**Reception robot with chest screen and check-in box**

**Who and why**
- Hotels with thin night staffing want guests greeted, checked in and shown the way without a queue.
- It is a mobile humanoid figure with a head, two gesturing arms, a touch screen and a box that handles the check-in.
- 100 a year. A middle-priced product.

**What it does**
- Reads identity cards and codes, issues ISO 7810 ID-1 key cards (85.6 x 54 x 0.76 mm) and prints on 58 mm receipt paper.
- Touch screen of at least 12 inches. Everything a guest touches is 800 to 1,300 mm above the floor.
- Turns its head 40 degrees each way and nods 12 degrees each way.
- Raises each arm forward by 80 degrees. The arms carry nothing.

**Size and mass**
- Height 1.3 to 1.7 m; at most 600 mm wide and 800 mm deep; at most 55 kg.

**Moving about**
- At least 0.8 m/s, over 8 mm sills and 1:12 ramps. It must stand on such a ramp without power.
- 10 hours on one charge at an average of 75 W.
- Existing docks serve 37 V packs at 42 V and 3 A. Their two contacts are 92 mm high and 40 mm apart, behind the robot.

**Safety**
- Stops within 0.6 m on a level floor after an emergency stop or power loss.
- Never drives over a stair edge.
- A guest leans on the box's front edge with 100 N. Tipping must not begin below 200 N.
- An arm pushed forward or back yields below 12 N at the fingertips.

**Upkeep**
- No visible cables. Serviced on site with hand tools.

**Maker**
- A small-series robot firm with machining, sheet-metal, welding, forming, printing and electronics shops, and suppliers of mouldings, castings, extrusions, springs and coatings.

---

**What the guest does to the robot**

The hard load is not the driving but the guest who leans on the box. The key-card dispenser is 220 mm long, and the waist leaves only about 63 mm ahead of the frame, so the devices cannot go inside the torso. They go in a box in front of it, whose body ends 431 mm ahead of the wheel axle. The base may be only 600 mm wide, so the box overhangs it.

I plan on 45 kg. My tally of parts comes nearer 49 kg, so I use 49 where weight hurts and 45 for tipping. I estimate the centre of mass 17 mm ahead of the axle.

**Keeping the base under the box**

Two driven wheels on one axle turn the robot on the spot, and four small wheels carry the rest. Swivel castors are the obvious choice in front. They sweep about 46 mm inside a rim of 265 mm inner radius and trail by 20 mm, so they touch only some 185 to 190 mm ahead of the axle. Tipping would then begin at about 160 N.

Omni wheels neither swing nor trail, and they touch at 225 mm. The sprung drive wheels take 192 N of the weight at the axle, which counts against us: (441 N x 208 mm - 192 N x 225 mm) / 206 mm = 236 N. A load on a front corner gives about the same.

This includes a steel bar of 170 x 70 x 40 mm (3.7 kg) under the tail. Without it the figure falls to about 165 N. The battery also lies 80 mm aft.

**Wheels that stay on the floor**

At the foot of a 1:12 ramp a rigid drive wheel would hang 7.7 mm in the air. Each wheel therefore sits on a trailing arm with 12 mm of travel each way, under a soft spring; with the wheel's own weight this puts 96 N on the tyre.

A geared motor beside the wheel has no room: only 36 mm lies between battery drawer and arm. Hub motors sit inside the 140 mm wheels, and only the axle's end with its nut and lead reaches past the arm. Rated at 3 N m each, they push with 86 N, against 40 N on the ramp.

Thrust also presses the tyres down, by 0.86 of itself. At a 10 mm sill that lowers the front pair's load from 140 to about 90 N. Climbing takes 1.33 x 90 = 120 N, or 4.2 N m a wheel, and the motors peak at 6.

Each hub has a spring-applied 2 N m brake. Together they hold 57 N without power.

**Frame, box and screen**

A 5 mm steel plate carries the wheels. Four posts hold a 6 mm aluminium deck, and on it stands a welded column of 60 x 60 x 2 mm steel tube. The leaning guest bends the column with 43 N m, or about 6 MPa at its screw holes, so one tube can carry everything above.

Stubs welded to its front hold the box and the 13.3 inch screen, which leans back 25 degrees. A 5 mm aluminium cantilever carries the box. Beside its two windows 118 mm of its width is left, which sees about 34 MPa from the guest. The box itself is 1 mm steel, laser cut and bent, and its lid holds the magnets of the card hopper's cover.

**Arms that give way**

A level arm needs about 1.4 N m, by estimate (0.6 kg at 0.23 m). A stepper with a 27:1 planetary reducer gives 3 N m rated and 5 peak. The reducer would suffer first from a guest's pull, so the arm hub sits in a friction clutch. Two disc springs press it with 560 N. The 26 mm wide hub rubs on two linings at a mean radius of about 10.7 mm, so 4 N m needs a friction of 0.33.

The shaft runs in two 6001 bearings in a milled aluminium housing. The arms carry no cable, and a Hall switch finds zero again after a slip.

**A neck with cables through it**

The head turns on a hollow spindle with a 17 mm bore, in two 6805 bearings, so its cables run up the middle. A bus servo drives it through 1:1 gears, and pins stop it at 50 degrees. A second servo tilts the head. A head of about 1.2 kg with its centre 90 mm over the axis asks 0.3 N m at 15 degrees, and the servo is rated at 0.6.

**Skin for a hundred a year**

Injection moulds for shells this large would not pay at 100 sets. Most body shells are thermoformed from ABS, 3 mm thick and trimmed. This asks for a parting at the sides and 2.5 degrees of draft there. The midriff, collar, head shells and most arm covers are printed in ABS. Hands, elbows, ears and neck sleeve are printed in resin.

Printed blocks bonded inside the front shells take screws from behind, so the front shells show none. Turned pieces suit bar work, and brackets are cut and bent.

**Power, sensing and wiring**

I buy the battery, computers, motors, lidar, cameras, reader, printer and dispenser. A 37 V, 30 Ah pack, made up to order, holds 1,110 Wh. Its sixty 21700 cells of 5 Ah stand in eight rows, of eight and seven by turns. They take 172 x 152 x 70 mm of the 200 x 160 x 85 mm that the drawer has. At 70 g each they weigh 4.2 kg, which leaves 0.6 kg of the pack's 4.8 for case, protection and leads. Battery and wheel leads stay in the base. Power and data climb the column, tied to it and its panels.

A depth camera in the box's floor sees about 785 mm ahead of the front wheels. With 0.2 s of delay and only the brakes acting, the robot needs 0.63 m from 1 m/s. In reverse it is held to 0.2 m/s, watched by drop sensors.

**Building and opening it**

Wheels, their trailing arms and springs go on the base plate first, then deck, column and battery drawer. Shoulders and neck are built on the bench and bolted on top. Panels, the upper board and the remaining harnesses follow, then shells, head, box, screen and arms. For service the rear shells unscrew. The battery drawer leaves rearward once the backs of skirt and rim are off.

**Check against the brief**

- Size: met. 1,500 mm high, 536 wide, and 707 deep from card mouth to rear bumper, with the arms hanging. A level arm makes it 830; the buyer must say whether that counts. If it does, the arms must be 30 mm shorter.
- Mass: met by estimate, 45 to 49 kg of 55.
- Guest reach and screen: met. Card slot at 929 mm, top of the glass at 1,171 mm, 13.3 inches.
- Cards, reader and receipts: met with bought units: a hopper of 86.4 x 55 mm and 58 mm paper.
- Head and arms: met. 45 degrees of pan, 15 of tilt, 90 of arm lift, for 40, 12 and 80.
- Speed: met on the level, 1.0 m/s; missed down a ramp, where the cap is 0.5. Whether that will do is a question for the buyer before release.
- Sills: to be tested. The sum allows 10 mm, but needs a tyre friction of about 0.6 when the drive wheels climb from a standstill, which wet stone may not give. If they slip, the tyres need more grip.
- Ramp: met by the sums, driving and standing (57 N against 40).
- Running time: met by the sum, and still to be tested. With a tenth lost in the converters and a fifth to age, it takes 750 / (0.9 x 0.8) = 1,040 Wh. The pack's 1,110 Wh then last 10.7 h, where a 20.8 Ah pack of 770 Wh would fall to 9.2 h even when new. A full charge needs over ten hours in the dock.
- Dock: contacts at 92 mm height and 40 mm spacing, as asked. The rear bumper stands 16 mm further out; if the dock's plates fall short, the contacts must be longer.
- Emergency stop: 0.43 m of the 0.6 allowed, which leaves 0.17 s for the brakes' delay; to be tested. If they take longer, the top speed must drop to 0.9 m/s.
- Stair edge: to be tested. By the sum it stops in time going forward on the level, and down a ramp only within the limits given below. In reverse the brakes need 17 of the drop sensors' 45 mm, leaving 0.14 s for delay; if that takes 0.2 s, the speed must drop to 0.15 m/s.
- Leaning: about 235 N, or 220 with both arms held out; to be tested.
- Yielding arm: met by the sum. 7 N hanging, and under 10 N when a level arm is pushed up. A friction of 0.44 would make that 12 N, so each clutch must be set by a test pull.
- Cables and hand tools: met. All leads run inside, and keys, spanners and a screwdriver open it.
- Cost: not costed; the parts must be priced before release.

Some weak spots stay open. Going down a ramp only 17 N of braking is left, and a stop from 1 m/s would take 1.6 m. Each ramp is therefore marked on the robot's map when it is installed. The navigation computer has the speed down to 0.5 m/s before the ramp begins, and keeps it capped there: 0.2 x 0.5 + 49 x 0.5² / (2 x 17) = 0.46 m to stop. It never lets the robot back down a ramp, as it would roll 58 mm from 0.2 m/s even without any delay, and the drop sensors look only some 45 mm past the rear wheels. A ramp left off the map would go unguarded, so the installer checks the marks on every route before the robot goes into service. The attitude sensor must also slow it on any slope; that isn't worked out yet. The box's front edge sinks by an estimated 5 mm or more under 100 N. A raised arm has no brake and may sink at a stop; unless it sinks gently, the shoulder needs one. A sideways pull on an arm is not relieved by its clutch; what shaft and tube then bear must be calculated. The hand's M3 screw holds in two 1.5 mm tube walls, and the gear's set screw in a shallow dimple; both need a life test.

design.py (build123d, millimetres) builds the pieces and their assembly, and ends with product, the parts list, where each made piece names the folder of its shop programs. Its other words: bodies: what moves as one, the first standing still; joins: how the copies of a body hold; joints: a tree, each at 0 in the pose drawn; stops: copies that meet at the end of a range; couples: gears, screws, belts and cables; rolls: how it runs on the floor; springs: their two ends; order: each copy with the way it comes from, and how far; show: about six seconds of the product at work; along: threaded on before the wire is fixed; carries: the load of its use; yearly: how many are made in a year; spec: the ratings, loads, sizes and flows of such a product; drives: what moves each axis; tools: tool points with their payload; harnesses: wires and cables with their ends, holds and runs, cut to length. Part 1 of 5:

FILE: design.py
"""Reception robot with a chest screen and a check-in box. It faces -Y; its left is +X."""
from bisect import bisect
from collections import namedtuple
from functools import cache
from itertools import accumulate
from math import asin, atan, copysign, cos, degrees, hypot, pi, radians, sin, sqrt, tan

from build123d import *


# ---------------------------------------------------------------- sizes: skin
FRONT, BACK = -1, 1
WALL, PRINT_WALL = 3, 2.5  # formed and printed shells
BOND, SEAM, DRAFT = 0.15, 0.4, 2.5  # glue line, half a seam, draft at the parting

# Rows: height, middle in x, half width, depth to the front, depth to the back, fullness (2 is an ellipse)
FIGURE = (
    (120, 0, 245, 245, 245, 2), (160, 0, 232, 232, 232, 2), (213, 0, 208, 208, 208, 2), (275, 0, 180, 180, 180, 2),
    (336, 0, 151, 151, 151, 2), (397, 0, 122, 122, 122, 2), (458, 0, 99, 99, 99, 2), (500, 0, 92, 92, 92, 2),
    (540, 0, 90, 90, 90, 2), (580, 0, 94, 91, 91, 2), (642, 0, 105, 96, 96, 2), (703, 0, 118, 102, 102, 2),
    (764, 0, 128, 107, 107, 2), (820, 0, 134, 109, 109, 2), (866, 0, 126, 104, 104, 2), (912, 0, 113, 97, 97, 2),
    (950, 0, 111, 96, 96, 2), (990, 0, 113, 99, 99, 2), (1030, 0, 121, 102, 102, 2.1), (1070, 0, 132, 103, 103, 2.3),
    (1110, 0, 145, 100, 100, 2.4), (1150, 0, 153, 96, 91, 2.5), (1180, 0, 149, 92, 78, 2.6), (1200, 0, 130, 89, 65, 2.8),
    (1224, 0, 98, 84, 50, 3.2),
)
HEAD = (
    (1255, 0, 39, 47, 42, 2), (1274, 0, 59, 70, 60, 2), (1295, 0, 75, 87, 76, 2), (1315, 0, 88, 97, 88, 2),
    (1335, 0, 98, 103, 98, 2), (1356, 0, 104, 107, 104, 2), (1385, 0, 108, 109, 109, 2), (1417, 0, 105, 105, 106, 2),
    (1440, 0, 96, 96, 97, 2), (1460, 0, 83, 83, 84, 2), (1480, 0, 61, 61, 62, 2), (1500, 0, 0, 0, 0, 2),
)
ARM = (  # the left arm, heights from the shoulder axis
    (-558, 169, 0, 0, 0, 2), (-548, 170, 6, 14, 14, 2), (-530, 173, 8, 23, 23, 2.2), (-500, 179, 10, 30, 30, 2.3),
    (-462, 186, 14, 32, 32, 2.2), (-425, 189, 18, 25, 25, 2), (-395, 193, 22, 26, 26, 2), (-360, 199, 28, 31, 31, 2),
    (-300, 203, 33, 37, 37, 2), (-245, 204, 32, 35, 35, 2), (-220, 205, 29, 31, 31, 2), (-208, 205, 29, 31, 31, 2),
    (-185, 205, 33, 35, 35, 2), (-144, 206, 36, 40, 40, 2), (-85, 206, 38, 44, 44, 2), (-50, 204, 40, 45, 45, 2),
    (-22, 199, 43, 45, 45, 2), (0, 192, 45, 44, 44, 2), (20, 185, 40, 38, 38, 2), (35, 178, 25, 24, 24, 2), (42, 174, 0, 0, 0, 2),
)
THUMB = ((-66, 0, 0, 0, 0, 2), (-59, 0, 6, 7, 7, 2), (-40, 0, 8, 9, 9, 2), (-15, 0, 10, 12, 12, 2), (0, 0, 7, 8, 8, 2))

# Seams as seen from the front: (x, z), the same on both sides
HEM = ((0, 180), (120, 177), (200, 167), (240, 158), (280, 148))
KNEE_LINE = ((0, 481), (18, 487), (35, 503), (57, 533), (76, 554), (94, 562), (120, 563), (280, 563))
HIP_LINE = ((0, 790), (55, 795), (100, 811), (135, 831), (175, 846), (280, 850))
CHEST_LINE = ((0, 945), (50, 949), (83, 960), (105, 976), (120, 990), (160, 1008), (280, 1012))
TRIM_WIDTH, TRIM_LAP = 14, 9
HEM_END, MIDRIFF_END = 162, 972  # these seams run out level at the sides
WAIST_TOP, CHEST_TOP, COLLAR_TOP = 910, 1196, 1224
LAND, EDGE_BREAK = 0.9, 0.7  # printed shells end in an upright land or a chamfer

RIM_LOW, RIM_TOP, RIM_OPENING = 25, 145, 207
RIM_PROFILE = ((268, RIM_LOW), (239, RIM_TOP))  # radius, height
RIM_SEAM_Y = 60  # the rim's back comes off for the battery
RIM_POSTS = {side: [(s * x, y) for x, y in posts for s in (1, -1)] for side, posts in ((FRONT, ((190, -110), (217, 42))), (BACK, ((203, 88), (132, 178))))}
BUMPER_Z, CONTACT_Z, CONTACT_X = 45, 92, 20

# Seam blocks inside the shells: heights of the rear shell's screws, x of the screws into the frame
BLOCKS = {
    "Hem block": ((216,), 178), "Skirt block": ((450,), 72), "Knee block": ((605,), 72), "Hip block": ((760,), 100),
    "Waist block": ((850, 890), 90), "Midriff block": ((935,), 88), "Chest block": ((1090,), 114),
}
BLOCK_HALF, BLOCK_MARGIN, SHELL_SCREW_Y = 30, 11, 18
FRAME_HOLE, SHELL_HOLE = 5.5, 5  # wide for their M4 screws, so that the seams can be set flush
HEAD_LIFT = 0.19  # paint and wall tolerance under the screw heads on formed shells
SONAR_D, SKIRT_SONAR_Z, SKIRT_SONAR_TURN = 12, 335, 38
STOP_Z, STOP_TURN, POWER_TURN = 1135, 68, 112  # stop and power buttons on the back
SPEAKER_X, SPEAKER_Z = 84, 1062
GRILLE = [(sx * (SPEAKER_X - 6) + i * 9, SPEAKER_Z + k * 9) for sx in (1, -1) for i in (-1, 0, 1) for k in (-2, -1, 0, 1, 2)]
GRILLE_D, VENT, VENTS = 5, (70, 6), [(0, 385 + k * 14) for k in range(4)]
CHEST_WINDOW, CHEST_WINDOW_Z = (160, 120, 16), 1080  # behind the screen cover
SHOULDER_NOTCH_X, SHOULDER_NOTCH_R = 304, 160  # under the shoulder cups

SHOULDER_Z, ARM_INNER, CUP_R, LEFT_ARM_POSE = 1150, 167, 42, 9
ELBOW_TOP, ELBOW_LOW, WRIST = -195, -218, -412
ARM_TUBE_X, ARM_TUBE_D, ARM_TUBE_WALL, ARM_TUBE_ENDS = 196, 16, 1.5, (-425, -25)
ARM_SCREWS, HAND_SCREW, HUB_SCREW = (-85, -165), -404, -42
FINGER_GAPS, FINGER_ROOT = (-13, 0, 13), -495

SCREEN_CENTRE, SCREEN_LEAN = (0, -177, 1090), 25
SCREEN = Pos(SCREEN_CENTRE) * Rot(90 - SCREEN_LEAN, 0, 0)  # z out of the glass, y up along it
GLASS, BEZEL, BEZEL_RISE, BEZEL_DEPTH, BEZEL_R = (304, 178), (328, 226), 5, 14, 14
COVER_BAND, COVER_DEPTH, COVER_FOOT, COVER_FOOT_RISE = 26, 166, (196, 102), 15
SCREEN_SCREW_X, BEZEL_SCREW_Z, COVER_SCREW_Z = 125, -9.5, -19.5

NECK_D, NECK_TOP, TILT_Z, HEAD_LOW, HEAD_OPENING = 76, 1284, 1290, 1262, (41, 51)
EYE_Z, EYE_TURN, EYE_RING, EYE = 1366, 22.5, (22, 32), (15, 24)
EAR_Z, EAR_D, EAR_POD_D, EAR_FLOOR, EAR_RING_HIGH = 1371, 94, 70, 89, 10
EAR_WINDOWS, EAR_WINDOW, EAR_HOOP = 6, 27, 3.4  # in the skirt of the ear pod
CAMERA_Z, CAMERA_Y, LENS_D, MOUTH_Z = 1453, -60, 15, 1303
FACE_SCREWS = [(sx * 76, z) for sx in (1, -1) for z in (1336, 1436)]
SKULL_SCREWS = [(17, EAR_Z + dz) for dz in (-12, 12)]  # y, z under the ear pods
LIGHT_BOARD, LIGHT_SCREW, EAR_BOARD_Y, EYE_DEPTH = (22, 36), 14, -8, 15
COLLAR_SCREW_X, SLEEVE_SCREW_X, MIC_Y, MIC_X, MIC_SCREW_X = 64, 46, -62, (-45, -15, 15, 45), 30
COLLAR_WINDOW, COLLAR_WINDOW_Z = (30, 10), 1215

BOX_WIDTH, BOX_BACK, BOX_FRONT, BOX_LOW, BOX_TOP, BOX_SHEET = 270, -185, -431, 860, 962, 1
BOX_EDGE = 0.2  # brushed off the body's cut edges before it is coated
FASCIA, FASCIA_X, CARD_SLOT, CARD_X, CARD_Z = (108, 100, 4), 80, (64, 16), 84, 929
HOPPER_COVER, HOPPER_Y = (88, 96, 20), -280
LID_BACK = -226  # the lid ends ahead of the screen, so that it lifts straight off
READER, READER_AT = (133, 126, 21), (-61, -307)

# ---------------------------------------------------------------- sizes: chassis
PLATE_Z, PLATE_T, PLATE_R = 68, 5, 246
PLATE_TOP = PLATE_Z + PLATE_T
PLATE_EDGE = 0.3  # brushed off its cut edges before it is coated
WHEEL_D, WHEEL_W, TRACK, AXLE_D, AXLE_FLATS = 140, 44, 340, 14, 12
AXLE_Z = WHEEL_D / 2
# The swing arms trail and travel 12 each way. Forward thrust adds 0.86 of itself to the tyre's load, which takes the castors over a sill of 10;
# braking takes as much off, so that the tyres slide before the rear castors lift.
SWING_X, SWING_T, SWING, PIVOT_Y, PIVOT_Z, SWING_TOP, SWING_NOSE = 130, 20, 7, -100, 86, 106, 66
LEAD_TIE = (-12, 96)  # on the swing arm's inner face: it keeps the wheel's lead off the edges of plate and drawer
PIVOT_BLOCK, PIVOT_BLOCK_X, PIVOT_BOLTS, AXLE_BOLTS, AXLE_CLAMP_T = (44, 24, 14), 18, 30, 28, 8
PIVOT_D, PIVOT_END_D, BUSH_D, BUSH_FLANGE = 10, 8, 14, 0.8
SPRING_Y, SPRING_D, SPRING_WIRE, SPRING_COILS, SPRING_FITTED, SPRING_FREE = 50, 22, 1.8, 13, 58, 103  # 45 N; 96 N on each tyre, 69 N at full droop
SPRING_GUIDE, POST_SLOT = 17, (19, 12)
CASTORS = [(s * 160, 138) for s in (1, -1)]  # the rear pair swivels
CASTOR_D, CASTOR_TRAIL, CASTOR_BOLTS = 50, 20, 38
OMNI_X, OMNI_Y, OMNI_W, OMNI_SLEEVE = 65, -225, 28, (10, 6.1, 40)  # the front pair are omni wheels: with no trail and no swing, they stand right behind the rim, under the box
FORK_T, FORK_INSIDE, FORK_NOSE, FORK_TAIL, FORK_BOLTS = 3, OMNI_SLEEVE[2] + 0.4, 10, 55, (5, 43)  # lengths from the axle
WEIGHT, WEIGHT_Y, WEIGHT_BOLTS = (170, 70, 40), 170, 120  # under the plate's tail, against a guest who leans on the box
BATTERY, BATTERY_Y, STRAP_X, STRAP_BOLTS, PAD_T = (160, 200, 85), 80, 66, 230, 3  # the pack lies aft, against the weight of the box
TRAY_NECK = 9
BRACKET_T = 2  # sheet of the small brackets, except the front drop sensors'
LIDAR_Y, LIDAR_Z, LIDAR_BOLTS, LIDAR_FEET = -168, 124, 40, (88, 36)
DROP_SENSORS, DROP_BOLTS, DROP_WINDOW = [(s * 106, 204) for s in (1, -1)], 28, 12  # the rear pair looks straight down
DROP_X, DROP_BEND_Y, DROP_TILT, DROP_RISE = 24, -200, 34, 18  # the front pair looks ahead of the omni wheels, under the rim's edge
DROP_BRACKET_T, DROP_FOOT, DROP_FOOT_BOLTS = 3, (56, 30), (32, 20)
CONTACT_BLOCK_Y = 236
DECK_POSTS, DECK_Z, DECK_T, DECK_R, DECK_ENDS = [(s * x, y) for s in (1, -1) for x, y in ((91, -100), (95, 140))], 190, 6, 200, (-180, 166)
DECK_TOP = DECK_Z + DECK_T
DECK_WAYS, DECK_WAY_D, STUB_WAY_D = [(128, 98), (-128, 98), (-120, -110)], 36, 24  # cable openings
FAN_AT, FAN_BOLTS = (120, -110), 32
COMPUTER, COMPUTER_Y = (115, 105, 38), -120
DRIVER, DRIVER_X = (75, 116, 30), 122
POWER_BOARD, POWER_BOARD_Y = (160, 96), 114
CHASSIS_BOARD, CHASSIS_BOARD_X = (76, 110), -122
BOARD_T, BOARD_EDGE, SPACER = 1.6, 4.5, 10
LUG_BOLTS = (44, 54)

# ---------------------------------------------------------------- sizes: column
COLUMN, COLUMN_WALL, TUBE_R, COLUMN_TOP = 60, 2, 4, 1112
FOOT, FOOT_T, FOOT_BOLTS, CAP, CAP_T, CAP_BOLTS = 120, 6, 94, (110, 72), 6, (88, 36)
BOX_STUB, BOX_STUB_Z, BOX_FLANGE_T, BOX_BOLTS, BOX_WAY, BOX_WAY_Y = (60, 40), 888, 6, (42, 18), 20, -58
SCREEN_STUB, SCREEN_FLANGE, SCREEN_FLANGE_T, VESA = 40, 92, 5, 75  # VESA 75
PANEL_T, RIVET_NUT = 3, (6, 4, 10)  # outside, thread, length
# Panels on the column's back: heights of their screws, and of the bridges that cables are tied to
PANEL_BOLTS = {"Knee panel": (450, 605), "Hip panel": (760, 870), "Chest panel": (935, 1090)}
PANEL_TIES = {"Knee panel": (485, 570), "Hip panel": (770, 868), "Chest panel": (945, 1075)}
PANEL_BOLT_X, TIE_X = 16, 56
BODY_BOARD, BODY_BOARD_Z = (120, 96), 1008
MEDIA_COMPUTER, MEDIA_Z = (92, 60, 24), 808
SMA_D, SMA_PITCH, SMA_L = 6.35, 0.706, 6  # RP-SMA, 1/4-36

# ---------------------------------------------------------------- sizes: shoulder, from the middle outward
BEAM_Z, BEAM_T, BEAM_HALF = COLUMN_TOP + CAP_T, 5, 135
REDUCER_X, HOUSING_X, HOUSING_BLOCK, NOSE_X, NOSE_D = 101, 105, 30, 176, 46
HOUSING_WIDE, HOUSING_LOW, HOUSING_HIGH, HOUSING_ROOM, HOUSING_THROAT = 64, -27, 24, (40, 22), 24
REDUCER_PILOT, REDUCER_CIRCLE, REDUCER_PLATE_BOLTS = 22, 28, (54, 16)  # face of a 36 mm planetary reducer on NEMA 17
HOUSING_BOLT_X, HOUSING_BOLT_Y, SET_SCREW_X, ENCODER_X, ENCODER_BOLTS = (112, 128), 26, 114, 123, 20
SHOULDER_BEARING, SHOULDER_BEARINGS = (12, 28, 8), (144, 168)  # 6001
SHAFT_X, SHAFT_END, SHAFT_FLATS, THREAD_X = 109, 230, 10.2, 216
KEY, KEY_TOP, KEYWAY = (3, 10), 5.2, (5.4, 11.5)  # DIN 6885 A 3 x 3 x 10 on the reducer's shaft of 8; the keyway's reach and length
CLUTCH_X, CLUTCH_D, CLUTCH_PLATE_T, LINING_T, HUB_T, HUB_LEG = 179.5, 30, 3, 1.5, 24, (26, 60)
HUB_X = CLUTCH_X + CLUTCH_PLATE_T + LINING_T
NOSE_CIRCLE, RETAINER_T, HOME_R, HOME_SWITCH, MAGNET = 19, 2, 27.5, (5, 20), (6, 3)
HOME_X = ARM_INNER - 1.8 - HOME_SWITCH[1]

# ---------------------------------------------------------------- sizes: neck
NECK_PLATE_Z, NECK_PLATE_T = SHOULDER_Z + HOUSING_HIGH, 4
NECK_PLATE_TOP = NECK_PLATE_Z + NECK_PLATE_T
NECK_BEARING, NECK_BEARINGS, NECK_HOUSING_D, NECK_SPIGOT, NECK_CIRCLE = (25, 37, 7), (1184, 1209), 51, 37, 22  # 6805
NECK_HOUSING_TOP = NECK_BEARINGS[1] + NECK_BEARING[2]
SPINDLE_LOW, SPINDLE_TOP, SPINDLE_BORE, COLLAR_BOSS_Z = 1152, 1228, 17, 1214.4
GEAR_MODULE, GEAR_TEETH, GEAR_Z, GEAR_FACE, BACKLASH = 1, 40, 1162, 8, 0.1
PAN_SERVO_Y = -GEAR_MODULE * GEAR_TEETH
SERVO, SERVO_NOSE, HORN_CIRCLE = (28.5, 46.5, 34), 11.25, 8
SERVO_BOLTS = [(x, y) for y in (-32, 8) for x in (11, -11)]
YOKE_WIDE, YOKE_BASE, YOKE_BOLTS, YOKE_CHEEKS, IDLER_BEARING = 38, 5, (16, 29), (3, 6.5), (5, 16, 5)  # 625
IDLER_JOURNAL, IDLER_SEAT = IDLER_BEARING[0] - 0.01, IDLER_BEARING[1] - 0.012  # g6, N7: the horn locates the head, and the pin floats in its bearing
IDLER_FLANGE, IDLER_BOLTS = (22, 3), 14
STOP_PIN, STOP_PIN_R, STOP_LUG, PAN_STOP = (5, 14), 29, 12, 50  # pins in the spindle meet a lug of the retainer
HEAD_SHEET, HEAD_BRACKET_TOP, HEAD_BOLTS = 3, 1320, [(x, y) for x in (9, -9) for y in (-8, -15)]
HEAD_BRACKET_CORNER = 10  # cut off the front of both legs, to pass the neck sleeve

# ---------------------------------------------------------------- sizes: screen and box insides
DISPLAY, DISPLAY_BOLTS, DISPLAY_SOCKET = (312, 186, 10), (200, 194), (-62, 0)
TRAY_T = 3
CANTILEVER_T, CANTILEVER_FOOT = 5, 215
FLOOR_BOLTS = [(s * x, y) for x, y in ((60, -210), (116, -392)) for s in (1, -1)]  # the front pair carries the side walls
DISPENSER_BOLTS, LID_BOLT_Y, LID_BOLT_Z = [(31, -235), (31, -365), (CARD_X, -210)], (-243, -401), 951
PRINTER, PRINTER_AT, PRINTER_BOLTS, READER_BOLTS, HOPPER = (76, 46, 44), (-61, -401), 88, (100, 90), (58, 88)
FLOOR_CAMERA, FLOOR_CAMERA_AT, FLOOR_CAMERA_BOLTS, FLOOR_WINDOW = (54, 24, 16), (-52, -355), 44, (30, 14)

# ---------------------------------------------------------------- sculpted bodies
UP = (Align.CENTER, Align.CENTER, Align.MIN)
DOWN = (Align.CENTER, Align.CENTER, Align.MAX)


def along(rows, z):
    """The row at height z, on curves that never overshoot. Radii run by their squares, so that ends close round."""
    value = lambda i, j: rows[i][j] ** (2 if 2 <= j <= 4 else 1)
    rate = lambda i, j: (value(i + 1, j) - value(i, j)) / (rows[i + 1][0] - rows[i][0])

    def slope(i, j):
        p, q = rate(max(i - 1, 0), j), rate(min(i, len(rows) - 2), j)
        return 2 * p * q / (p + q) if p * q > 0 else 0

    k = min(max(bisect([r[0] for r in rows], z) - 1, 0), len(rows) - 2)
    h = rows[k + 1][0] - rows[k][0]
    t = (z - rows[k][0]) / h
    x, *squares, n = ((1 + 2 * t) * (1 - t) ** 2 * value(k, j) + t * (1 - t) ** 2 * h * slope(k, j)
                      + t * t * (3 - 2 * t) * value(k + 1, j) + t * t * (t - 1) * h * slope(k + 1, j) for j in range(1, 6))
    return (x, *(sqrt(max(s, 0)) for s in squares), n)


@cache
def row(rows, z, wall):
    """The row of the surface that lies wall under the skin (over it, if negative)."""
    pick = min if wall > 0 else max
    near = [(along(rows, z + wall * cos(k * pi / 30)), wall * sin(k * pi / 30)) for k in range(31 if wall else 1)]
    left, right = (pick(s * r[0] + r[1] - d for r, d in near) for s in (1, -1))
    return ((left - right) / 2, (left + right) / 2, *(pick(r[j] - d for r, d in near) for j in (2, 3)), along(rows, z + wall * (rows is FIGURE) / 2)[4])


def skin_point(rows, z, turn, side, wall=0):
    """The point at height z, turn degrees round from +X over the front or the back."""
    x, half, front, back, n = row(rows, z, wall)
    deep, c, s = front if side == FRONT else back, cos(radians(turn)), sin(radians(turn))
    full = (abs(c) ** n + abs(s) ** n) ** (-1 / n)
    lean = deep * tan(radians(DRAFT)) * (rows is FIGURE)
    return Vector(x + (half - lean * s) * c * full, side * deep * s * full, z)


def on_skin(rows, z, turn, side):
    """The plane that touches the skin there, its z pointing out and its y up."""
    rise = skin_point(rows, z + 0.5, turn, side) - skin_point(rows, z - 0.5, turn, side)
    run = (skin_point(rows, z, turn + 0.5, side) - skin_point(rows, z, turn - 0.5, side)) * side
    return Plane(skin_point(rows, z, turn, side), x_dir=run, z_dir=run.cross(rise))


def outline(rows, z, wall=0, side=0, past=0):
    """The section at height z: whole, or its front or back half, which may run on past the parting."""
    edges = []
    for s in (side,) if side else (FRONT, BACK):
        points = [skin_point(rows, z, 15 * k, s, wall) for k in range(13)]
        ways = [(skin_point(rows, z, a + 0.1, s, wall) - skin_point(rows, z, a, s, wall)) * 150 for a in (0, 179.9)]
        edges.append(Edge.make_spline(points, ways, parameters=list(range(13)), scale=False))
    if side:
        on = [points[-1] + Vector(-past / 20, -side * past, 0), points[0] + Vector(past / 20, -side * past, 0)] if past else []
        corners = [points[-1], *on, points[0]]
        edges += [Edge.make_line(a, b) for a, b in zip(corners, corners[1:])]
    return Wire(edges)


@cache
def skin(rows, low, high, wall=0, side=0, past=0):
    """The solid between two heights, lofted through sections at even steps along its flank."""
    heights = [low + (high - low) * k / 600 for k in range(601)]
    flank = [(z, along(rows, z)[1]) for z in heights]
    run = [0, *accumulate(hypot(b[0] - a[0], b[1] - a[1]) for a, b in zip(flank, flank[1:]))]
    count = min(max(round(run[-1] / 9), 5), 30)
    steps = [(bisect(run, s := run[-1] * k / count) - 1, s) for k in range(1, count)]
    inner = [heights[i] + (heights[i + 1] - heights[i]) * (s - run[i]) / (run[i + 1] - run[i]) for i, s in steps]
    return Solid.make_loft([outline(rows, z, wall, side, past) for z in (low, *inner, high)])


def break_edges(part):
    """Chamfers the feather edges that a cut leaves where it runs aslant through a printed wall."""
    beside = {}
    for face in part.faces():
        for edge in face.edges():
            beside.setdefault(edge, []).append(face)

    def feather(edge, t):
        a, b = (face.normal_at(edge @ t) for face in beside[edge])
        return a.get_angle(b) > 110 and not part.is_inside(edge @ t + (a - b).normalized() * 0.1)

    chamfer([e for e in beside if len(beside[e]) == 2 and e.length > 10 and any(feather(e, t) for t in (0.05, 0.3, 0.7, 0.95))], EDGE_BREAK)


def level(z):
    return ((0, z), (280, z))


@cache
def seam_points(line):
    curve = Edge.make_spline([Vector(-x, z) for x, z in line[:0:-1]] + [Vector(p) for p in line])
    return [tuple(curve @ (k / 4000))[:2] for k in range(4001)]


def band(lower, upper, above=SEAM, below=SEAM):
    """The face between two seams, as seen from the front; it keeps clear of them by above and below."""
    with BuildSketch() as between:
        with BuildLine():
            seams = []
            for line, shift in ((lower, above), (upper, -below)):
                points = [(-x, z + shift) for x, z in line[:0:-1]] + [(x, z + shift) for x, z in line]
                seams.append(Spline(points) if len(line) > 2 else Line(points[0], points[-1]))
            for end in (0, 1):
                Line(seams[0] @ end, seams[1] @ end)
        make_face()
    return between.sketch


def through(face, side):
    """The prism that a face drawn in the front view cuts out of the front or the back half."""
    return [Solid.extrude(Plane.XZ.offset(-side * SEAM) * f, (0, side * 300, 0)) for f in face.faces()]


def facing(at, way, across=None):
    return Plane(at, x_dir=across, z_dir=way).location


def sideways(side, x=0, y=0, z=0):
    """A place on the left (1) or right (-1): its z points outward and its y up."""
    return facing((side * x, y, z), (side, 0, 0), (0, side, 0))


def rod(d, length, places, mode=Mode.ADD):
    """A round boss, or a hole, from each place along its z."""
    with Locations(*places):
        Cylinder(d / 2, length, align=UP, mode=mode)


def bore(d, length, places):
    rod(d, length, places, Mode.SUBTRACT)


def block(xs, ys, zs, mode=Mode.ADD):
    with Locations((sum(xs) / 2, sum(ys) / 2, sum(zs) / 2)):
        Box(*(abs(b - a) for a, b in (xs, ys, zs)), mode=mode)


# ---------------------------------------------------------------- drilled, reamed and tapped holes
PITCH = {2: 0.4, 2.5: 0.45, 3: 0.5, 4: 0.7, 5: 0.8, 6: 1, 8: 1.25, 10: 1.5}
LEAD_IN = 0.5
Holes = namedtuple("Holes", "kind d points way depth blind lead_ins sink", defaults=(False, 0, 0))
X, Y, Z = Vector(1, 0, 0), Vector(0, 1, 0), Vector(0, 0, 1)


def at_z(points, z):
    return [(x, y, z) for x, y in points]


def at_y(points, y):
    return [(x, y, z) for x, z in points]


def grid(dx, dy, x=0, y=0):
    return [(x + sx * dx / 2, y + sy * dy / 2) for sx in ((1, -1) if dx else (0,)) for sy in ((1, -1) if dy else (0,))]


def circle(r, angles):
    return [(r * cos(radians(a)), r * sin(radians(a))) for a in angles]


def pilot(holes):
    """Diameter and full depth of the drill that goes first."""
    if holes.kind == "tap":
        return holes.d - PITCH[holes.d], holes.depth + 3 * PITCH[holes.d]
    if holes.kind == "ream":
        return (holes.d - 0.2, holes.depth + 1) if holes.d < 13 else (round(holes.d) - 0.5, holes.depth)
    return holes.d, holes.depth


def lead_in(d, mouths):
    with Locations(*mouths):
        Cone(d / 2 + LEAD_IN, d / 2 - LEAD_IN, 2 * LEAD_IN, align=UP, mode=Mode.SUBTRACT)


def drill(table):
    """Cuts a table of holes; blind ones end in the drill's point, one or both mouths may have a lead-in, and the first a countersink."""
    for holes in table:
        places = [facing(p, holes.way) for p in holes.points]
        bore(holes.d, holes.depth, places)
        for mouth in (Pos(), Pos(0, 0, holes.depth) * Rot(180, 0, 0))[:holes.lead_ins]:
            lead_in(holes.d, [place * mouth for place in places])
        if holes.sink:
            with Locations(*places):
                Cone(holes.sink / 2, 0, holes.sink / 2, align=UP, mode=Mode.SUBTRACT)
        if holes.blind:
            d, depth = pilot(holes)
            bore(d, depth, places)
            with Locations(*[place * Pos(0, 0, depth) for place in places]):
                Cone(d / 2, 0, 0.3 * d, align=UP, mode=Mode.SUBTRACT)


def skin_holes(d, planes):
    return [Holes("drill", d, [p.origin + p.z_dir], -p.z_dir, 8) for p in planes]


# ---------------------------------------------------------------- body shells
def shell_screws(*blocks, side=BACK, turns=(0, 180)):
    heights = [z for name in blocks for z in BLOCKS[name][0]]
    return [on_skin(FIGURE, z, abs(t - degrees(asin(SHELL_SCREW_Y / along(FIGURE, z)[3]))), side) for t in turns for z in heights]


FRONT_SONARS = [on_skin(FIGURE, SKIRT_SONAR_Z, 90 + s * SKIRT_SONAR_TURN, FRONT) for s in (-1, 1)]
REAR_SONAR = on_skin(FIGURE, SKIRT_SONAR_Z, 90, BACK)
KNEE_SONARS = [on_skin(FIGURE, KNEE_LINE[0][1], 90, side) for side in (FRONT, BACK)]
STOP_BUTTON, POWER_BUTTON = (on_skin(FIGURE, STOP_Z, turn, BACK) for turn in (STOP_TURN, POWER_TURN))
TRIM_GAP = TRIM_WIDTH / 2 + SEAM

Shell = namedtuple("Shell", "side low high seams holes")
SHELLS = {
    "Skirt front": Shell(FRONT, 135, 575, (HEM, KNEE_LINE, 0, TRIM_GAP), skin_holes(SONAR_D, FRONT_SONARS)),
    "Skirt back": Shell(BACK, 135, 575, (level(RIM_TOP), KNEE_LINE, 2 * SEAM, TRIM_GAP),
                        skin_holes(SHELL_HOLE, shell_screws("Hem block", "Skirt block")) + skin_holes(SONAR_D, [REAR_SONAR])),
    "Hip front": Shell(FRONT, 475, 845, (KNEE_LINE, HIP_LINE, TRIM_GAP), []),
    "Hip back": Shell(BACK, 475, 845, (KNEE_LINE, HIP_LINE, TRIM_GAP), skin_holes(SHELL_HOLE, shell_screws("Knee block", "Hip block"))),
    "Waist front": Shell(FRONT, 778, 922, (HIP_LINE, level(WAIST_TOP)), []),
    "Waist back": Shell(BACK, 778, 922, (HIP_LINE, level(WAIST_TOP)), skin_holes(SHELL_HOLE, shell_screws("Waist block"))),
    "Midriff front": Shell(FRONT, 898, 995, (level(WAIST_TOP), CHEST_LINE, SEAM, TRIM_GAP), []),
    "Midriff back": Shell(BACK, 898, 995, (level(WAIST_TOP), CHEST_LINE, SEAM, TRIM_GAP), skin_holes(SHELL_HOLE, shell_screws("Midriff block"))),
    "Chest front": Shell(FRONT, 940, 1208, (CHEST_LINE, level(CHEST_TOP), TRIM_GAP), []),
    "Chest back": Shell(BACK, 940, 1208, (CHEST_LINE, level(CHEST_TOP), TRIM_GAP),
                        skin_holes(SHELL_HOLE, shell_screws("Chest block")) + skin_holes(22.5, [STOP_BUTTON]) + skin_holes(16.5, [POWER_BUTTON])),
}


def shell_outline(name):
    """A shell between its seams, with its openings, as seen from the front."""
    with BuildSketch() as kept:
        add(band(*SHELLS[name].seams))
        if name.startswith("Chest"):
            with Locations(*grid(2 * SHOULDER_NOTCH_X, 0, y=SHOULDER_Z)):
                Circle(SHOULDER_NOTCH_R, mode=Mode.SUBTRACT)
        if name == "Chest front":
            with Locations((0, CHEST_WINDOW_Z)):
                RectangleRounded(*CHEST_WINDOW, mode=Mode.SUBTRACT)
        if name == "Chest back":
            with Locations(*GRILLE):
                Circle(GRILLE_D / 2, mode=Mode.SUBTRACT)
        if name == "Skirt front":
            add(band(level(0), level(HEM_END), 0, 0), mode=Mode.SUBTRACT)
        if name.startswith("Midriff"):
            add(band(level(MIDRIFF_END), level(CHEST_TOP), 0, 0), mode=Mode.SUBTRACT)
        if name == "Skirt back":
            with Locations(*VENTS):
                SlotOverall(*VENT, mode=Mode.SUBTRACT)
        if name == "Waist front":
            with Locations((0, BOX_STUB_Z + 20)):
                RectangleRounded(BOX_STUB[0] + 5, BOX_STUB[1] + 45, 8, mode=Mode.SUBTRACT)
    return kept.sketch


def body_shell(name):
    side, low, high, _, holes = SHELLS[name]
    with BuildPart() as shell:
        add(skin(FIGURE, low, high, 0, side))
        add(skin(FIGURE, low - 1, high + 1, WALL, side, 1), mode=Mode.SUBTRACT)
        add(through(shell_outline(name), side), mode=Mode.INTERSECT)
        if name.startswith("Midriff"):
            break_edges(shell.part)
        drill(holes)
    return shell.part


def make_skirt_front():
    return body_shell("Skirt front")


def make_skirt_back():
    return body_shell("Skirt back")


def make_hip_front():
    return body_shell("Hip front")


def make_hip_back():
    return body_shell("Hip back")


def make_waist_front():
    return body_shell("Waist front")


def make_waist_back():
    return body_shell("Waist back")


def make_midriff_front():
    return body_shell("Midriff front")


def make_midriff_back():
    return body_shell("Midriff back")


def make_chest_front():
    return body_shell("Chest front")


def make_chest_back():
    return body_shell("Chest back")


def trim_section(line, turn):
    def height(depth, shift):
        z = line[0][1]
        for _ in range(6):
            x = skin_point(FIGURE, z, turn, FRONT, depth).X
            z = seam_points(line)[bisect(seam_points(line), (x, 0))][1] + shift
        return z

    low, high = (pick(height(depth, s * TRIM_WIDTH / 2) for depth in (0, WALL)) for pick, s in ((max, -1), (min, 1)))
    seat, back = WALL + BOND, WALL + PRINT_WALL
    corners = [(low, -0.5), (high, -0.5), (high, seat), (high + TRIM_LAP, seat), (high + TRIM_LAP, back), (low - TRIM_LAP, back), (low - TRIM_LAP, seat), (low, seat)]
    return Wire.make_polygon([skin_point(FIGURE, z, turn, FRONT, depth) for z, depth in corners])


def trim(line):
    """Half a ring of T section that joins two shells: its bead shows, its flange lies behind both."""
    with BuildPart() as ring:
        add(Solid.make_loft([trim_section(line, turn) for turn in range(0, 181, 5)]))
        split(bisect_by=Plane.XZ.offset(SEAM))
    return ring.part


def make_knee_trim():
    with BuildPart() as knee:
        add(trim(KNEE_LINE))
        drill(skin_holes(SONAR_D, KNEE_SONARS[:1]))
    return knee.part


def make_chest_trim():
    return trim(CHEST_LINE)


INSERT_SINK = WALL + 0.4


def seam_block(name):
    """Bonded into a front shell at the side seam, on a jig that holds it by its inserts; it is screwed to the frame, and the rear shell to it."""
    heights, x = BLOCKS[name]
    low, high = heights[0] - BLOCK_MARGIN, heights[-1] + BLOCK_MARGIN
    with BuildPart() as seam:
        block((x - 7, 260), (-BLOCK_HALF, BLOCK_HALF), (low, high))
        add(skin(FIGURE, low - 10, high + 10, WALL + BOND), mode=Mode.INTERSECT)
        bore(5, 10, [facing((x, side * BLOCK_HALF, z), -Y * side) for side in (FRONT, BACK) for z in heights])
        seats = [p for side in (FRONT, BACK) for p in shell_screws(name, side=side, turns=(0,))]
        bore(5, INSERT_SINK + 8, [facing(p.origin, -p.z_dir) for p in seats])
    return seam.part


def make_hem_block():
    return seam_block("Hem block")


def make_skirt_block():
    return seam_block("Skirt block")


def make_knee_block():
    return seam_block("Knee block")


def make_hip_block():
    return seam_block("Hip block")


def make_waist_block():
    return seam_block("Waist block")


def make_midriff_block():
    return seam_block("Midriff block")


def make_chest_block():
    return seam_block("Chest block")


def rim_radius(z):
    (r0, z0), (r1, z1) = RIM_PROFILE
    return r0 + (r1 - r0) * (z - z0) / (z1 - z0)


def rim_body(wall, past=0):
    with BuildPart() as body:
        with BuildSketch(Plane.XZ) as section:
            low, top = RIM_LOW - past, RIM_TOP - wall
            Polygon((0, low), (rim_radius(low) - wall, low), (rim_radius(top) - wall, top), (0, top), align=None)
            fillet(section.vertices().sort_by_distance(RIM_PROFILE[1])[0], 7 - wall)
        revolve(axis=Axis.Z)
    return body.part


BUMPER_BOSS = 10
RIM_HOLES = {side: [Holes("drill", 5.5, at_z(RIM_POSTS[side], RIM_TOP + 1), -Z, 8),
                    Holes("drill", BUMPER_BOSS + 1, [(0, side * (rim_radius(BUMPER_Z) + 2), BUMPER_Z)], -Y * side, 10)] for side in (FRONT, BACK)}
RIM_HOLES[BACK].append(Holes("drill", 18, at_y(grid(2 * CONTACT_X, 0, y=CONTACT_Z), rim_radius(CONTACT_Z) + 4), -Y, 16))


def rim(side):
    with BuildPart() as shell:
        add(rim_body(0))
        add(rim_body(WALL, 1), mode=Mode.SUBTRACT)
        bore(2 * RIM_OPENING, RIM_TOP + 1, [Pos()])
        split(bisect_by=Plane((0, RIM_SEAM_Y + side * SEAM, 0), z_dir=Y * side))
        drill(RIM_HOLES[side])
    return shell.part


def make_base_rim():
    return rim(FRONT)


def make_rim_back():
    return rim(BACK)


CUP_SCREW_X = 158  # a set screw from below, in an insert
CUP_RELIEF = ((140, -50), (160, -50), (160, 13), (140, 50))


def make_shoulder_cup():
    with BuildPart() as cup:
        with BuildSketch(Plane.YZ.offset(ARM_INNER - 1.5)):
            with Locations((0, SHOULDER_Z)):
                Circle(CUP_R)
                Circle(NOSE_D / 2 + 0.15, mode=Mode.SUBTRACT)
        extrude(amount=-19.5)
        fillet(cup.edges().filter_by(GeomType.CIRCLE).group_by(Axis.X)[-1].sort_by(SortBy.RADIUS)[-1], 3)
        with BuildSketch(Plane.XZ):  # the chest shells slide past
            Polygon(*[(x, SHOULDER_Z + z) for x, z in CUP_RELIEF], align=None)
            with Locations((SHOULDER_NOTCH_X, SHOULDER_Z)):
                Circle(SHOULDER_NOTCH_R - 1, mode=Mode.SUBTRACT)
        extrude(amount=CUP_R, both=True, mode=Mode.SUBTRACT)
        bore(HOME_SWITCH[0] + 2 * BOND, 30, [facing((ARM_INNER, s * HOME_R, SHOULDER_Z), -X) for s in (1, -1)])  # one for each side of the robot
        bore(5, CUP_R + 1, [facing((CUP_SCREW_X, 0, SHOULDER_Z), -Z)])
    return cup.part


def make_collar():
    low, under = CHEST_TOP + SEAM, COLLAR_TOP - PRINT_WALL
    with BuildPart() as collar:
        add(skin(FIGURE, low, COLLAR_TOP))
        add(skin(FIGURE, low - 1, under, PRINT_WALL), mode=Mode.SUBTRACT)
        land = Face(Wire.make_circle(200, Plane.XY.offset(low + LAND)), [outline(FIGURE, low + LAND)])
        extrude(land, amount=3, both=True, mode=Mode.SUBTRACT)
        posts = grid(2 * COLLAR_SCREW_X, 0)
        rod(14, under + 1 - NECK_PLATE_TOP, at_z(posts, NECK_PLATE_TOP))
        bore(9, 60, at_z(posts, NECK_PLATE_TOP + 4))
        bore(4.5, 5, at_z(posts, NECK_PLATE_TOP))
        bosses = at_z(grid(2 * SLEEVE_SCREW_X, 0) + grid(2 * MIC_SCREW_X, 0, y=MIC_Y), COLLAR_BOSS_Z)
        rod(8, under + 1 - COLLAR_BOSS_Z, bosses)
        bore(2.3, 8.2, bosses)
        bore(NECK_D + 0.6, 10, [(0, 0, under - 1)])
        bore(3, 10, [(x, MIC_Y, under - 1) for x in MIC_X])
        with BuildSketch(Plane.XZ.offset(-MIC_Y + 6)):
            with Locations((0, COLLAR_WINDOW_Z)):
                SlotOverall(COLLAR_WINDOW[0] + 0.6, COLLAR_WINDOW[1] + 0.6)
        extrude(amount=30, mode=Mode.SUBTRACT)
    return collar.part


def make_neck_sleeve():
    with BuildPart() as sleeve:
        with BuildSketch():
            SlotOverall(2 * SLEEVE_SCREW_X + 12, 14)
        extrude(amount=2)
        Cylinder(NECK_D / 2, NECK_TOP - COLLAR_BOSS_Z + 2, align=UP)
        Hole(NECK_D / 2 - 2)
        bore(3.4, 2, at_z(grid(2 * SLEEVE_SCREW_X, 0), 0))
    return sleeve.part


# ---------------------------------------------------------------- screen housing
SCREEN_DRAFT = tan(radians(2))


def screen_section(z, wall, size=BEZEL, rise=BEZEL_RISE, radius=BEZEL_R):
    with BuildSketch(Plane.XY.offset(z)) as section:
        with Locations((0, rise)):
            RectangleRounded(size[0] - 2 * wall, size[1] - 2 * wall, radius - wall)
    return section.sketch


def bezel_body(wall, past=0):
    with BuildPart() as body:
        loft([screen_section(-BEZEL_DEPTH - past, wall - past * SCREEN_DRAFT), screen_section(-wall, wall + (BEZEL_DEPTH - wall) * SCREEN_DRAFT)])
        fillet(body.edges().group_by(Axis.Z)[-1], 6 - wall)
    return body.part


def cover_sections(wall, past=0):
    rim = BEZEL_DEPTH + SEAM
    return [screen_section(past - rim, wall - past * SCREEN_DRAFT),
            screen_section(wall / 4 - COVER_BAND, wall + (COVER_BAND - rim) * SCREEN_DRAFT, radius=BEZEL_R + wall / 6),
            screen_section(-COVER_DEPTH, 1.1 * wall, COVER_FOOT, COVER_FOOT_RISE, 36 + wall / 2)]


def cover_body(wall, past=0):
    with BuildPart() as body:
        loft(cover_sections(wall, past), ruled=True)
    return body.part


def cover_opening():
    """The line along which the cover stands 1.5 off the chest, as seen from the glass."""
    def in_chest(point):
        p = (SCREEN * Pos(point)).position
        _, half, front, _, n = row(FIGURE, p.Z, -1.5)
        return p.Y > 0 or abs(p.X / (half + p.Y * tan(radians(DRAFT)))) ** n + abs(p.Y / front) ** n < 1

    points = []
    for near, far in zip(*(section.wire().order_edges() for section in cover_sections(0)[1:])):
        count = 6 if near.geom_type == GeomType.LINE else 3
        for k in range(count):
            a, b = near @ (k / count), far @ (k / count)
            while (b - a).length > 0.05:
                a, b = (a, (a + b) / 2) if in_chest((a + b) / 2) else ((a + b) / 2, b)
            points.append(Vector(a.X, a.Y))
    return Face(Wire([Edge.make_spline(points, periodic=True)]))


def screen_screws(z, edges=(1, -1)):
    """Seats of the screws in the top and bottom edge of the housing, at depth z."""
    half = BEZEL[1] / 2 - abs(z + BEZEL_DEPTH) * SCREEN_DRAFT + 0.1
    return [Plane((x, BEZEL_RISE + s * half, z), z_dir=Y * s) for s in edges for x in (SCREEN_SCREW_X, -SCREEN_SCREW_X)]


SCREEN_BEZEL_HOLES = skin_holes(3.4, screen_screws(BEZEL_SCREW_Z, (1,)))
SCREEN_COVER_HOLES = skin_holes(3.4, screen_screws(COVER_SCREW_Z))
GLASS_R = 4


def make_screen_bezel():
    with BuildPart() as bezel:
        add(bezel_body(0))
        add(bezel_body(WALL, 1), mode=Mode.SUBTRACT)
        with BuildSketch():
            RectangleRounded(*GLASS, GLASS_R)
        extrude(amount=-5, mode=Mode.SUBTRACT)
        drill(SCREEN_BEZEL_HOLES)
    return bezel.part


def make_screen_cover():
    opening = cover_opening()
    with BuildPart() as cover:
        add(cover_body(0))
        add(cover_body(WALL, 1), mode=Mode.SUBTRACT)
        extrude(opening, amount=COVER_DEPTH + 1, dir=-Z, mode=Mode.SUBTRACT)
        drill(SCREEN_COVER_HOLES)
    return cover.part


# ---------------------------------------------------------------- head
EYES = [on_skin(HEAD, EYE_Z, 90 - s * EYE_TURN, FRONT) for s in (1, -1)]
EAR_BOARDS = [sideways(s, EAR_FLOOR + 1.5, EAR_BOARD_Y, EAR_Z) for s in (1, -1)]
LIGHT_SCREWS = grid(0, 2 * LIGHT_SCREW)
CAMERA_SCREWS = grid(28, 0, y=CAMERA_Z)


def head_half(side):
    crown = HEAD[-1][0] - 0.3
    with BuildPart() as room:
        add(skin(HEAD, HEAD_LOW - 1, crown - PRINT_WALL, PRINT_WALL, side, 1))
        with Locations(*[sideways(s, EAR_FLOOR - PRINT_WALL, 0, EAR_Z) for s in (1, -1)]):
            Cone(EAR_D / 2 + PRINT_WALL, EAR_D / 2 + PRINT_WALL + 25, 25, align=UP, mode=Mode.SUBTRACT)
    with BuildPart() as half:
        add(skin(HEAD, HEAD_LOW, crown, 0, side))
        add(room.part, mode=Mode.SUBTRACT)
        bore(EAR_D + 0.6, 30, [sideways(s, EAR_FLOOR, 0, EAR_Z) for s in (1, -1)])
        with BuildSketch(Plane.XY.offset(HEAD_LOW - 1)):
            Ellipse(HEAD_OPENING[1], HEAD_OPENING[0], rotation=90)
        extrude(amount=TILT_Z - HEAD_LOW, mode=Mode.SUBTRACT)
        extrude(Face(outline(HEAD, HEAD_LOW + LAND, PRINT_WALL)), amount=2, both=True, mode=Mode.SUBTRACT)
    return half.part


def make_face_shell():
    plate_bosses = [facing(p, -Y) for p in at_y(FACE_SCREWS, 0)]
    camera_bosses = [facing(p, -Y) for p in at_y(CAMERA_SCREWS, CAMERA_Y)]
    ear_bosses = [place * Pos(x, y, -7) for place in EAR_BOARDS for x, y in LIGHT_SCREWS]
    with BuildPart() as bosses:
        rod(9, 90, plate_bosses)
        rod(6, 50, camera_bosses)
        add(skin(HEAD, TILT_Z, CAMERA_Z + 20, PRINT_WALL / 2, FRONT, 1), mode=Mode.INTERSECT)
    with BuildPart() as face:
        add(head_half(FRONT))
        add(bosses.part)
        rod(6, 7, ear_bosses)
        bore(2.3, 12, plate_bosses)
        bore(1.7, 7, camera_bosses + ear_bosses)
        with Locations(*EAR_BOARDS):
            Box(14, 14, 12, mode=Mode.SUBTRACT)
        bore(LENS_D + 0.6, 50, [facing((0, CAMERA_Y, CAMERA_Z), -Y)])
        break_edges(face.part)
        with BuildSketch(*EYES):
            Ellipse(EYE_RING[1] + BOND, EYE_RING[0] + BOND, rotation=90)
        extrude(amount=EYE_DEPTH, both=True, mode=Mode.SUBTRACT)
        with BuildSketch(on_skin(HEAD, MOUTH_Z, 90, FRONT)):
            with BuildLine():
                ThreePointArc((-15, 3), (0, 3.5), (15, 3))
                ThreePointArc((15, 3), (0, -6), (-15, 3))
            make_face()
        lips = extrude(amount=8, both=True, mode=Mode.PRIVATE)
        add(lips - skin(HEAD, MOUTH_Z - 20, MOUTH_Z + 20, 1.2, FRONT), mode=Mode.SUBTRACT)
    return face.part


def make_skull():
    with BuildPart() as skull:
        add(head_half(BACK))
        bore(3.4, 10, [sideways(s, EAR_FLOOR - 5, y, z) for s in (1, -1) for y, z in SKULL_SCREWS])
        break_edges(skull.part)
    return skull.part


FACE_R = 108  # the face's curvature at the eyes


def make_eye_ring():
    """A light guide round the eye, bonded into the face; it carries its light board."""
    with BuildPart() as ring:
        with BuildSketch(Plane.XY.offset(-EYE_DEPTH)):
            Ellipse(EYE_RING[1] - 0.05, EYE_RING[0] - 0.2, rotation=90)  # more play across the layers of the face
        extrude(amount=EYE_DEPTH + 2)
        with Locations((0, 0, 0.5 - FACE_R)):
            Sphere(FACE_R, rotation=(90, 0, 0), mode=Mode.INTERSECT)
        with BuildSketch(Plane.XY.offset(-5)):
            Ellipse(EYE[1] + BOND, EYE[0] + BOND, rotation=90)
        extrude(amount=8, mode=Mode.SUBTRACT)
        block((-12, 12), (-10.5, 10.5), (-EYE_DEPTH, 4 - EYE_DEPTH), Mode.SUBTRACT)
        bore(1.7, 7, at_z(LIGHT_SCREWS, -EYE_DEPTH))
    return ring.part


def make_eye():
    with BuildPart() as eye:
        with BuildSketch(Plane.XY.offset(-5)):
            Ellipse(EYE[1], EYE[0], rotation=90)
        extrude(amount=8)
        with Locations((0, 0, 1 - FACE_R)):
            Sphere(FACE_R, rotation=(90, 0, 0), mode=Mode.INTERSECT)
    return eye.part


def make_ear_ring():
    with BuildPart() as ring:
        Cylinder(EAR_D / 2, EAR_RING_HIGH, align=UP)
        fillet(ring.edges().sort_by(Axis.Z)[-1], 3)
        Hole(EAR_POD_D / 2 - 1)
        bore(EAR_POD_D + 1, 3, [Pos()])
    return ring.part

def make_ear_pod():
    """A white dome that throws the lamps' light through the windows of its skirt into the translucent ring.
    The hoop under the windows springs three ramped barbs under that ring; a notch takes the pry tool."""
    r, seat = EAR_POD_D / 2, EAR_RING_HIGH
    with BuildPart() as pod:
        with BuildSketch(Plane.XZ):
            Polygon((r - 2, 0.6), (r - 1.5, 0.6), (r - 0.5, 2.1), (r - 0.5, 2.7), (r - 1.4, 3.2), (r - 2, 3.2), align=None)
        revolve(axis=Axis.Z)
        with BuildSketch():
            with PolarLocations(r, EAR_WINDOWS // 2):
                Rectangle(10, 6)
        extrude(amount=seat, mode=Mode.INTERSECT)
        with BuildSketch(Plane.XZ):
            with BuildLine():
                Polyline((r - 2.9, seat + 0.5), (r - 2.9, 0.6), (r - 1.5, 0.6), (r - 1.5, EAR_HOOP), (r - 1.2, seat), (r, seat), (r, seat + 1.5))
                TangentArc((0, seat + 10), (r, seat + 1.5), tangent=(1, 0))
                TangentArc((0, seat + 8), (r - 2.9, seat + 0.5), tangent=(1, 0))
                Line((0, seat + 8), (0, seat + 10))
            make_face()
        revolve(axis=Axis.Z)
        with BuildSketch(Plane.XY.offset(EAR_HOOP)):
            with PolarLocations(r, EAR_WINDOWS):
                Rectangle(16, EAR_WINDOW)
        extrude(amount=seat - EAR_HOOP, mode=Mode.SUBTRACT)
        block((-4, 4), (-r - 1, 1.1 - r), (seat, seat + 0.8), Mode.SUBTRACT)
    return pod.part


# ---------------------------------------------------------------- arms
def upper_arm(side, right=False):
    """The front or back half of an upper arm; two screws draw the halves onto the arm tube."""
    top = ARM[-1][0] - 0.4
    with BuildPart() as room:
        add(skin(ARM, ELBOW_TOP - 1, top - 3 * PRINT_WALL, PRINT_WALL, side, 1))
        block((100, ARM_INNER + PRINT_WALL), (-60, 60), (ELBOW_TOP - 5, 60), Mode.SUBTRACT)
        bore(12, 120, [facing((ARM_TUBE_X, -60, z), Y) for z in ARM_SCREWS])
    with BuildPart() as half:
        add(skin(ARM, ELBOW_TOP, top, 0, side))
        block((100, ARM_INNER), (-60, 60), (ELBOW_TOP - 5, 60), Mode.SUBTRACT)
        add(room.part, mode=Mode.SUBTRACT)
        bore(NOSE_D + 2, PRINT_WALL + 1.5, [facing((ARM_INNER - 1, 0, 0), X)])
        bore(ARM_TUBE_D + 0.1, 120, [(ARM_TUBE_X, 0, ARM_SCREWS[1] - 20)])
        with Locations(*[(ARM_TUBE_X, 0, z) for z in ARM_SCREWS]):
            Box(14, ARM_TUBE_D - 2.4, 14, mode=Mode.SUBTRACT)
        seats = [facing((ARM_TUBE_X, 0, z), Y * side) for z in ARM_SCREWS]
        bore(2.3 if side == FRONT else 3.4, 24, seats)
        if side == BACK:
            bore(7, 50, [seat * Pos(0, 0, 11) for seat in seats])
        if right:
            mirror(about=Plane.YZ, mode=Mode.REPLACE)
    return half.part


def make_left_upper_arm_front():
    return upper_arm(FRONT)


def make_left_upper_arm_back():
    return upper_arm(BACK)


def make_right_upper_arm_front():
    return upper_arm(FRONT, right=True)


def make_right_upper_arm_back():
    return upper_arm(BACK, right=True)


def arm_spigot(z, length, wall=PRINT_WALL + 0.25):
    return Solid.extrude(Face(outline(ARM, z, wall)), (0, 0, length))


def make_elbow():
    with BuildPart() as elbow:
        add(skin(ARM, ELBOW_LOW, ELBOW_TOP, 0.6))
        add(arm_spigot(ELBOW_TOP, 8))
        add(arm_spigot(ELBOW_LOW, -8))
        add(arm_spigot(ELBOW_LOW + 4, 40, 6), mode=Mode.SUBTRACT)
        add(arm_spigot(ELBOW_LOW, -10, 6), mode=Mode.SUBTRACT)
        bore(ARM_TUBE_D + 0.3, 10, [(ARM_TUBE_X, 0, ELBOW_LOW - 1)])
    return elbow.part


HAND_SCREW_X = 171.6  # floor of the spot face on the inside of the wrist


def make_forearm():
    with BuildPart() as forearm:
        add(skin(ARM, WRIST, ELBOW_LOW))
        add(skin(ARM, WRIST - 1, ELBOW_LOW + 1, PRINT_WALL), mode=Mode.SUBTRACT)
        bore(3.4, 8, [facing((HAND_SCREW_X - 2, 0, HAND_SCREW), X, Y)])
        bore(6.5, 5, [facing((HAND_SCREW_X, 0, HAND_SCREW), -X, Y)])
    return forearm.part


def hand(right=False):
    with BuildPart() as palm:
        add(skin(ARM, ARM[0][0] + 0.6, WRIST))
        add(Pos(187, -12, -440) * Rot(-20, 2, 0) * skin(THUMB, THUMB[0][0] + 0.4, THUMB[-1][0]))
        with Locations(*[(180, y, FINGER_ROOT) for y in FINGER_GAPS]):
            Box(60, 1.2, 80, align=DOWN, mode=Mode.SUBTRACT)
        add(arm_spigot(WRIST, 16))
        bore(ARM_TUBE_D + 0.3, 40, [(ARM_TUBE_X, 0, ARM_TUBE_ENDS[0])])
        bore(3.4, 44, [facing((HAND_SCREW_X - 2, 0, HAND_SCREW), X, Y)])
        if right:
            mirror(about=Plane.YZ, mode=Mode.REPLACE)
    return palm.part


def make_left_hand():
    return hand()


def make_right_hand():
    return hand(right=True)


# ---------------------------------------------------------------- chassis
def folded(plane, points, t, inside=1):
    """The section of a bent strip whose middle runs through points; the inside radius is given in thicknesses."""
    with BuildSketch(plane) as section:
        with BuildLine():
            FilletPolyline(*points, radius=(inside + 0.5) * t)
        trace(line_width=t)
    return section.sketch


def rounded(points, radius):
    with BuildSketch() as shape:
        Polygon(*points, align=None)
        fillet(shape.vertices(), radius)
    return shape.sketch


def stepped(steps, edge=0.5, start=0):
    """The flank of a shaft from (diameter, end) steps, chamfered at both ends; a negative edge makes it a bore's."""
    points, z = [], start
    for d, end in steps:
        points += [(d / 2, z), (d / 2, end)]
        z = end
    (r0, z0), (r1, z1) = points[0], points[-1]
    return [(r0 - edge, z0), (r0, z0 + abs(edge)), *points[1:-1], (r1, z1 - abs(edge)), (r1 - edge, z1)] if edge else points


Turned = namedtuple("Turned", "outer inner holes", defaults=((), ()))


def turned(shape):
    with BuildPart() as round_piece:
        with BuildSketch(Plane.XZ):
            Polygon(*shape.outer, *(shape.inner[::-1] or [(0, shape.outer[-1][1]), (0, shape.outer[0][1])]), align=None)
        revolve(axis=Axis.Z)
        drill(shape.holes)
    return round_piece.part


CASTOR_SCREWS = [p for x, y in CASTORS for p in grid(CASTOR_BOLTS, CASTOR_BOLTS, x, y)]
FORK_SCREWS = [p for y in FORK_BOLTS for p in grid(2 * OMNI_X, 0, y=OMNI_Y + y)]
WEIGHT_SCREWS, WEIGHT_SINK = grid(WEIGHT_BOLTS, 0, y=WEIGHT_Y), 0.2  # their heads lie under the battery drawer
PIVOT_SCREWS = [p for s in (1, -1) for p in grid(2 * PIVOT_BLOCK_X, PIVOT_BOLTS, s * SWING_X, PIVOT_Y)]
STRAP_STUDS, TRAY_BUTTONS, TRAY_SCREWS = grid(2 * STRAP_X, STRAP_BOLTS, y=BATTERY_Y), grid(70, 0, y=-36), grid(92, 0, y=218)
LIDAR_SCREWS = grid(*LIDAR_FEET, y=LIDAR_Y)
DROP_SCREWS = [p for x, y in DROP_SENSORS for p in grid(DROP_BOLTS, 0, x, y)]
DROP_FOOT_SCREWS = grid(DROP_FOOT_BOLTS[0], 0, y=DROP_BEND_Y + DROP_FOOT_BOLTS[1])
DROP_SLOPE = Pos(0, 0, DROP_BRACKET_T / 2) * Rot(-DROP_TILT, 0, 0) * Pos(0, -DROP_RISE, DROP_BRACKET_T / 2)  # the front sensors' seat on their bracket
DROP_SLOT_Y = DROP_BEND_Y + DROP_SLOPE.position.Y - (DROP_SLOPE.position.Z + PLATE_T / 2) * tan(radians(DROP_TILT))
CONTACT_STUDS = grid(2 * CONTACT_X, 0, y=CONTACT_BLOCK_Y - 36)
SPRING_POSTS = grid(2 * SWING_X, 0, y=SPRING_Y)
BASE_TIES = [(-84, -138), (-104, 176)]
BASE_PLATE_HOLES = [Holes("tap", d, at_z(points, PLATE_T), -Z, PLATE_T) for d, points in
                    ((5, CASTOR_SCREWS + FORK_SCREWS + PIVOT_SCREWS + TRAY_BUTTONS + TRAY_SCREWS), (4, LIDAR_SCREWS + DROP_FOOT_SCREWS), (3, DROP_SCREWS))]
BASE_PLATE_HOLES.append(Holes("drill", 5.5, at_z(WEIGHT_SCREWS, PLATE_T), -Z, PLATE_T, sink=11.2 + 2 * WEIGHT_SINK))  # ISO 10642 M5


def tie_slots(points, width=4):
    """Two slots beside each point leave a bridge for a cable tie."""
    with Locations(*[p for x, y in points for p in grid(8 + width, 0, x, y)]):
        SlotOverall(width + 6, width, rotation=90, mode=Mode.SUBTRACT)


def cut_circles(d, points):
    with Locations(*points):
        Circle(d / 2, mode=Mode.SUBTRACT)


def make_base_plate(edge=PLATE_EDGE):
    inner, outer, tyre, reach = SWING_X - SWING_T / 2 - 1, SWING_X + SWING_T / 2 + 1, (TRACK + WHEEL_W) / 2 + 5, WHEEL_D / 2 + 5
    well = rounded([(92, -16), (inner, -16), (inner, PIVOT_Y - 17), (outer, PIVOT_Y - 17), (outer, -reach), (tyre, -reach), (tyre, reach),
                    (outer + 2, reach), (outer + 2, 32), (inner, 32), (inner, 16), (92, 16)], 3)
    with BuildPart() as plate:
        with BuildSketch():
            Circle(PLATE_R)
            add([well, well.mirror(Plane.YZ)], mode=Mode.SUBTRACT)
            cut_circles(5.5, RIM_POSTS[FRONT] + RIM_POSTS[BACK] + SPRING_POSTS)
            cut_circles(6.6, DECK_POSTS)
            cut_circles(DROP_WINDOW, DROP_SENSORS)
            with Locations(*grid(2 * DROP_X, 0, y=DROP_SLOT_Y)):
                SlotOverall(DROP_WINDOW + 8, DROP_WINDOW, rotation=90, mode=Mode.SUBTRACT)
            tie_slots(BASE_TIES, 5)
        extrude(amount=PLATE_T)
        if edge:
            sides = plate.faces().filter_by(Plane.XY)
            chamfer([e for side in sides for wire in side.wires() if wire.length > 25 for e in wire.edges()], edge)  # all but the screw holes
        drill(BASE_PLATE_HOLES)
    return plate.part
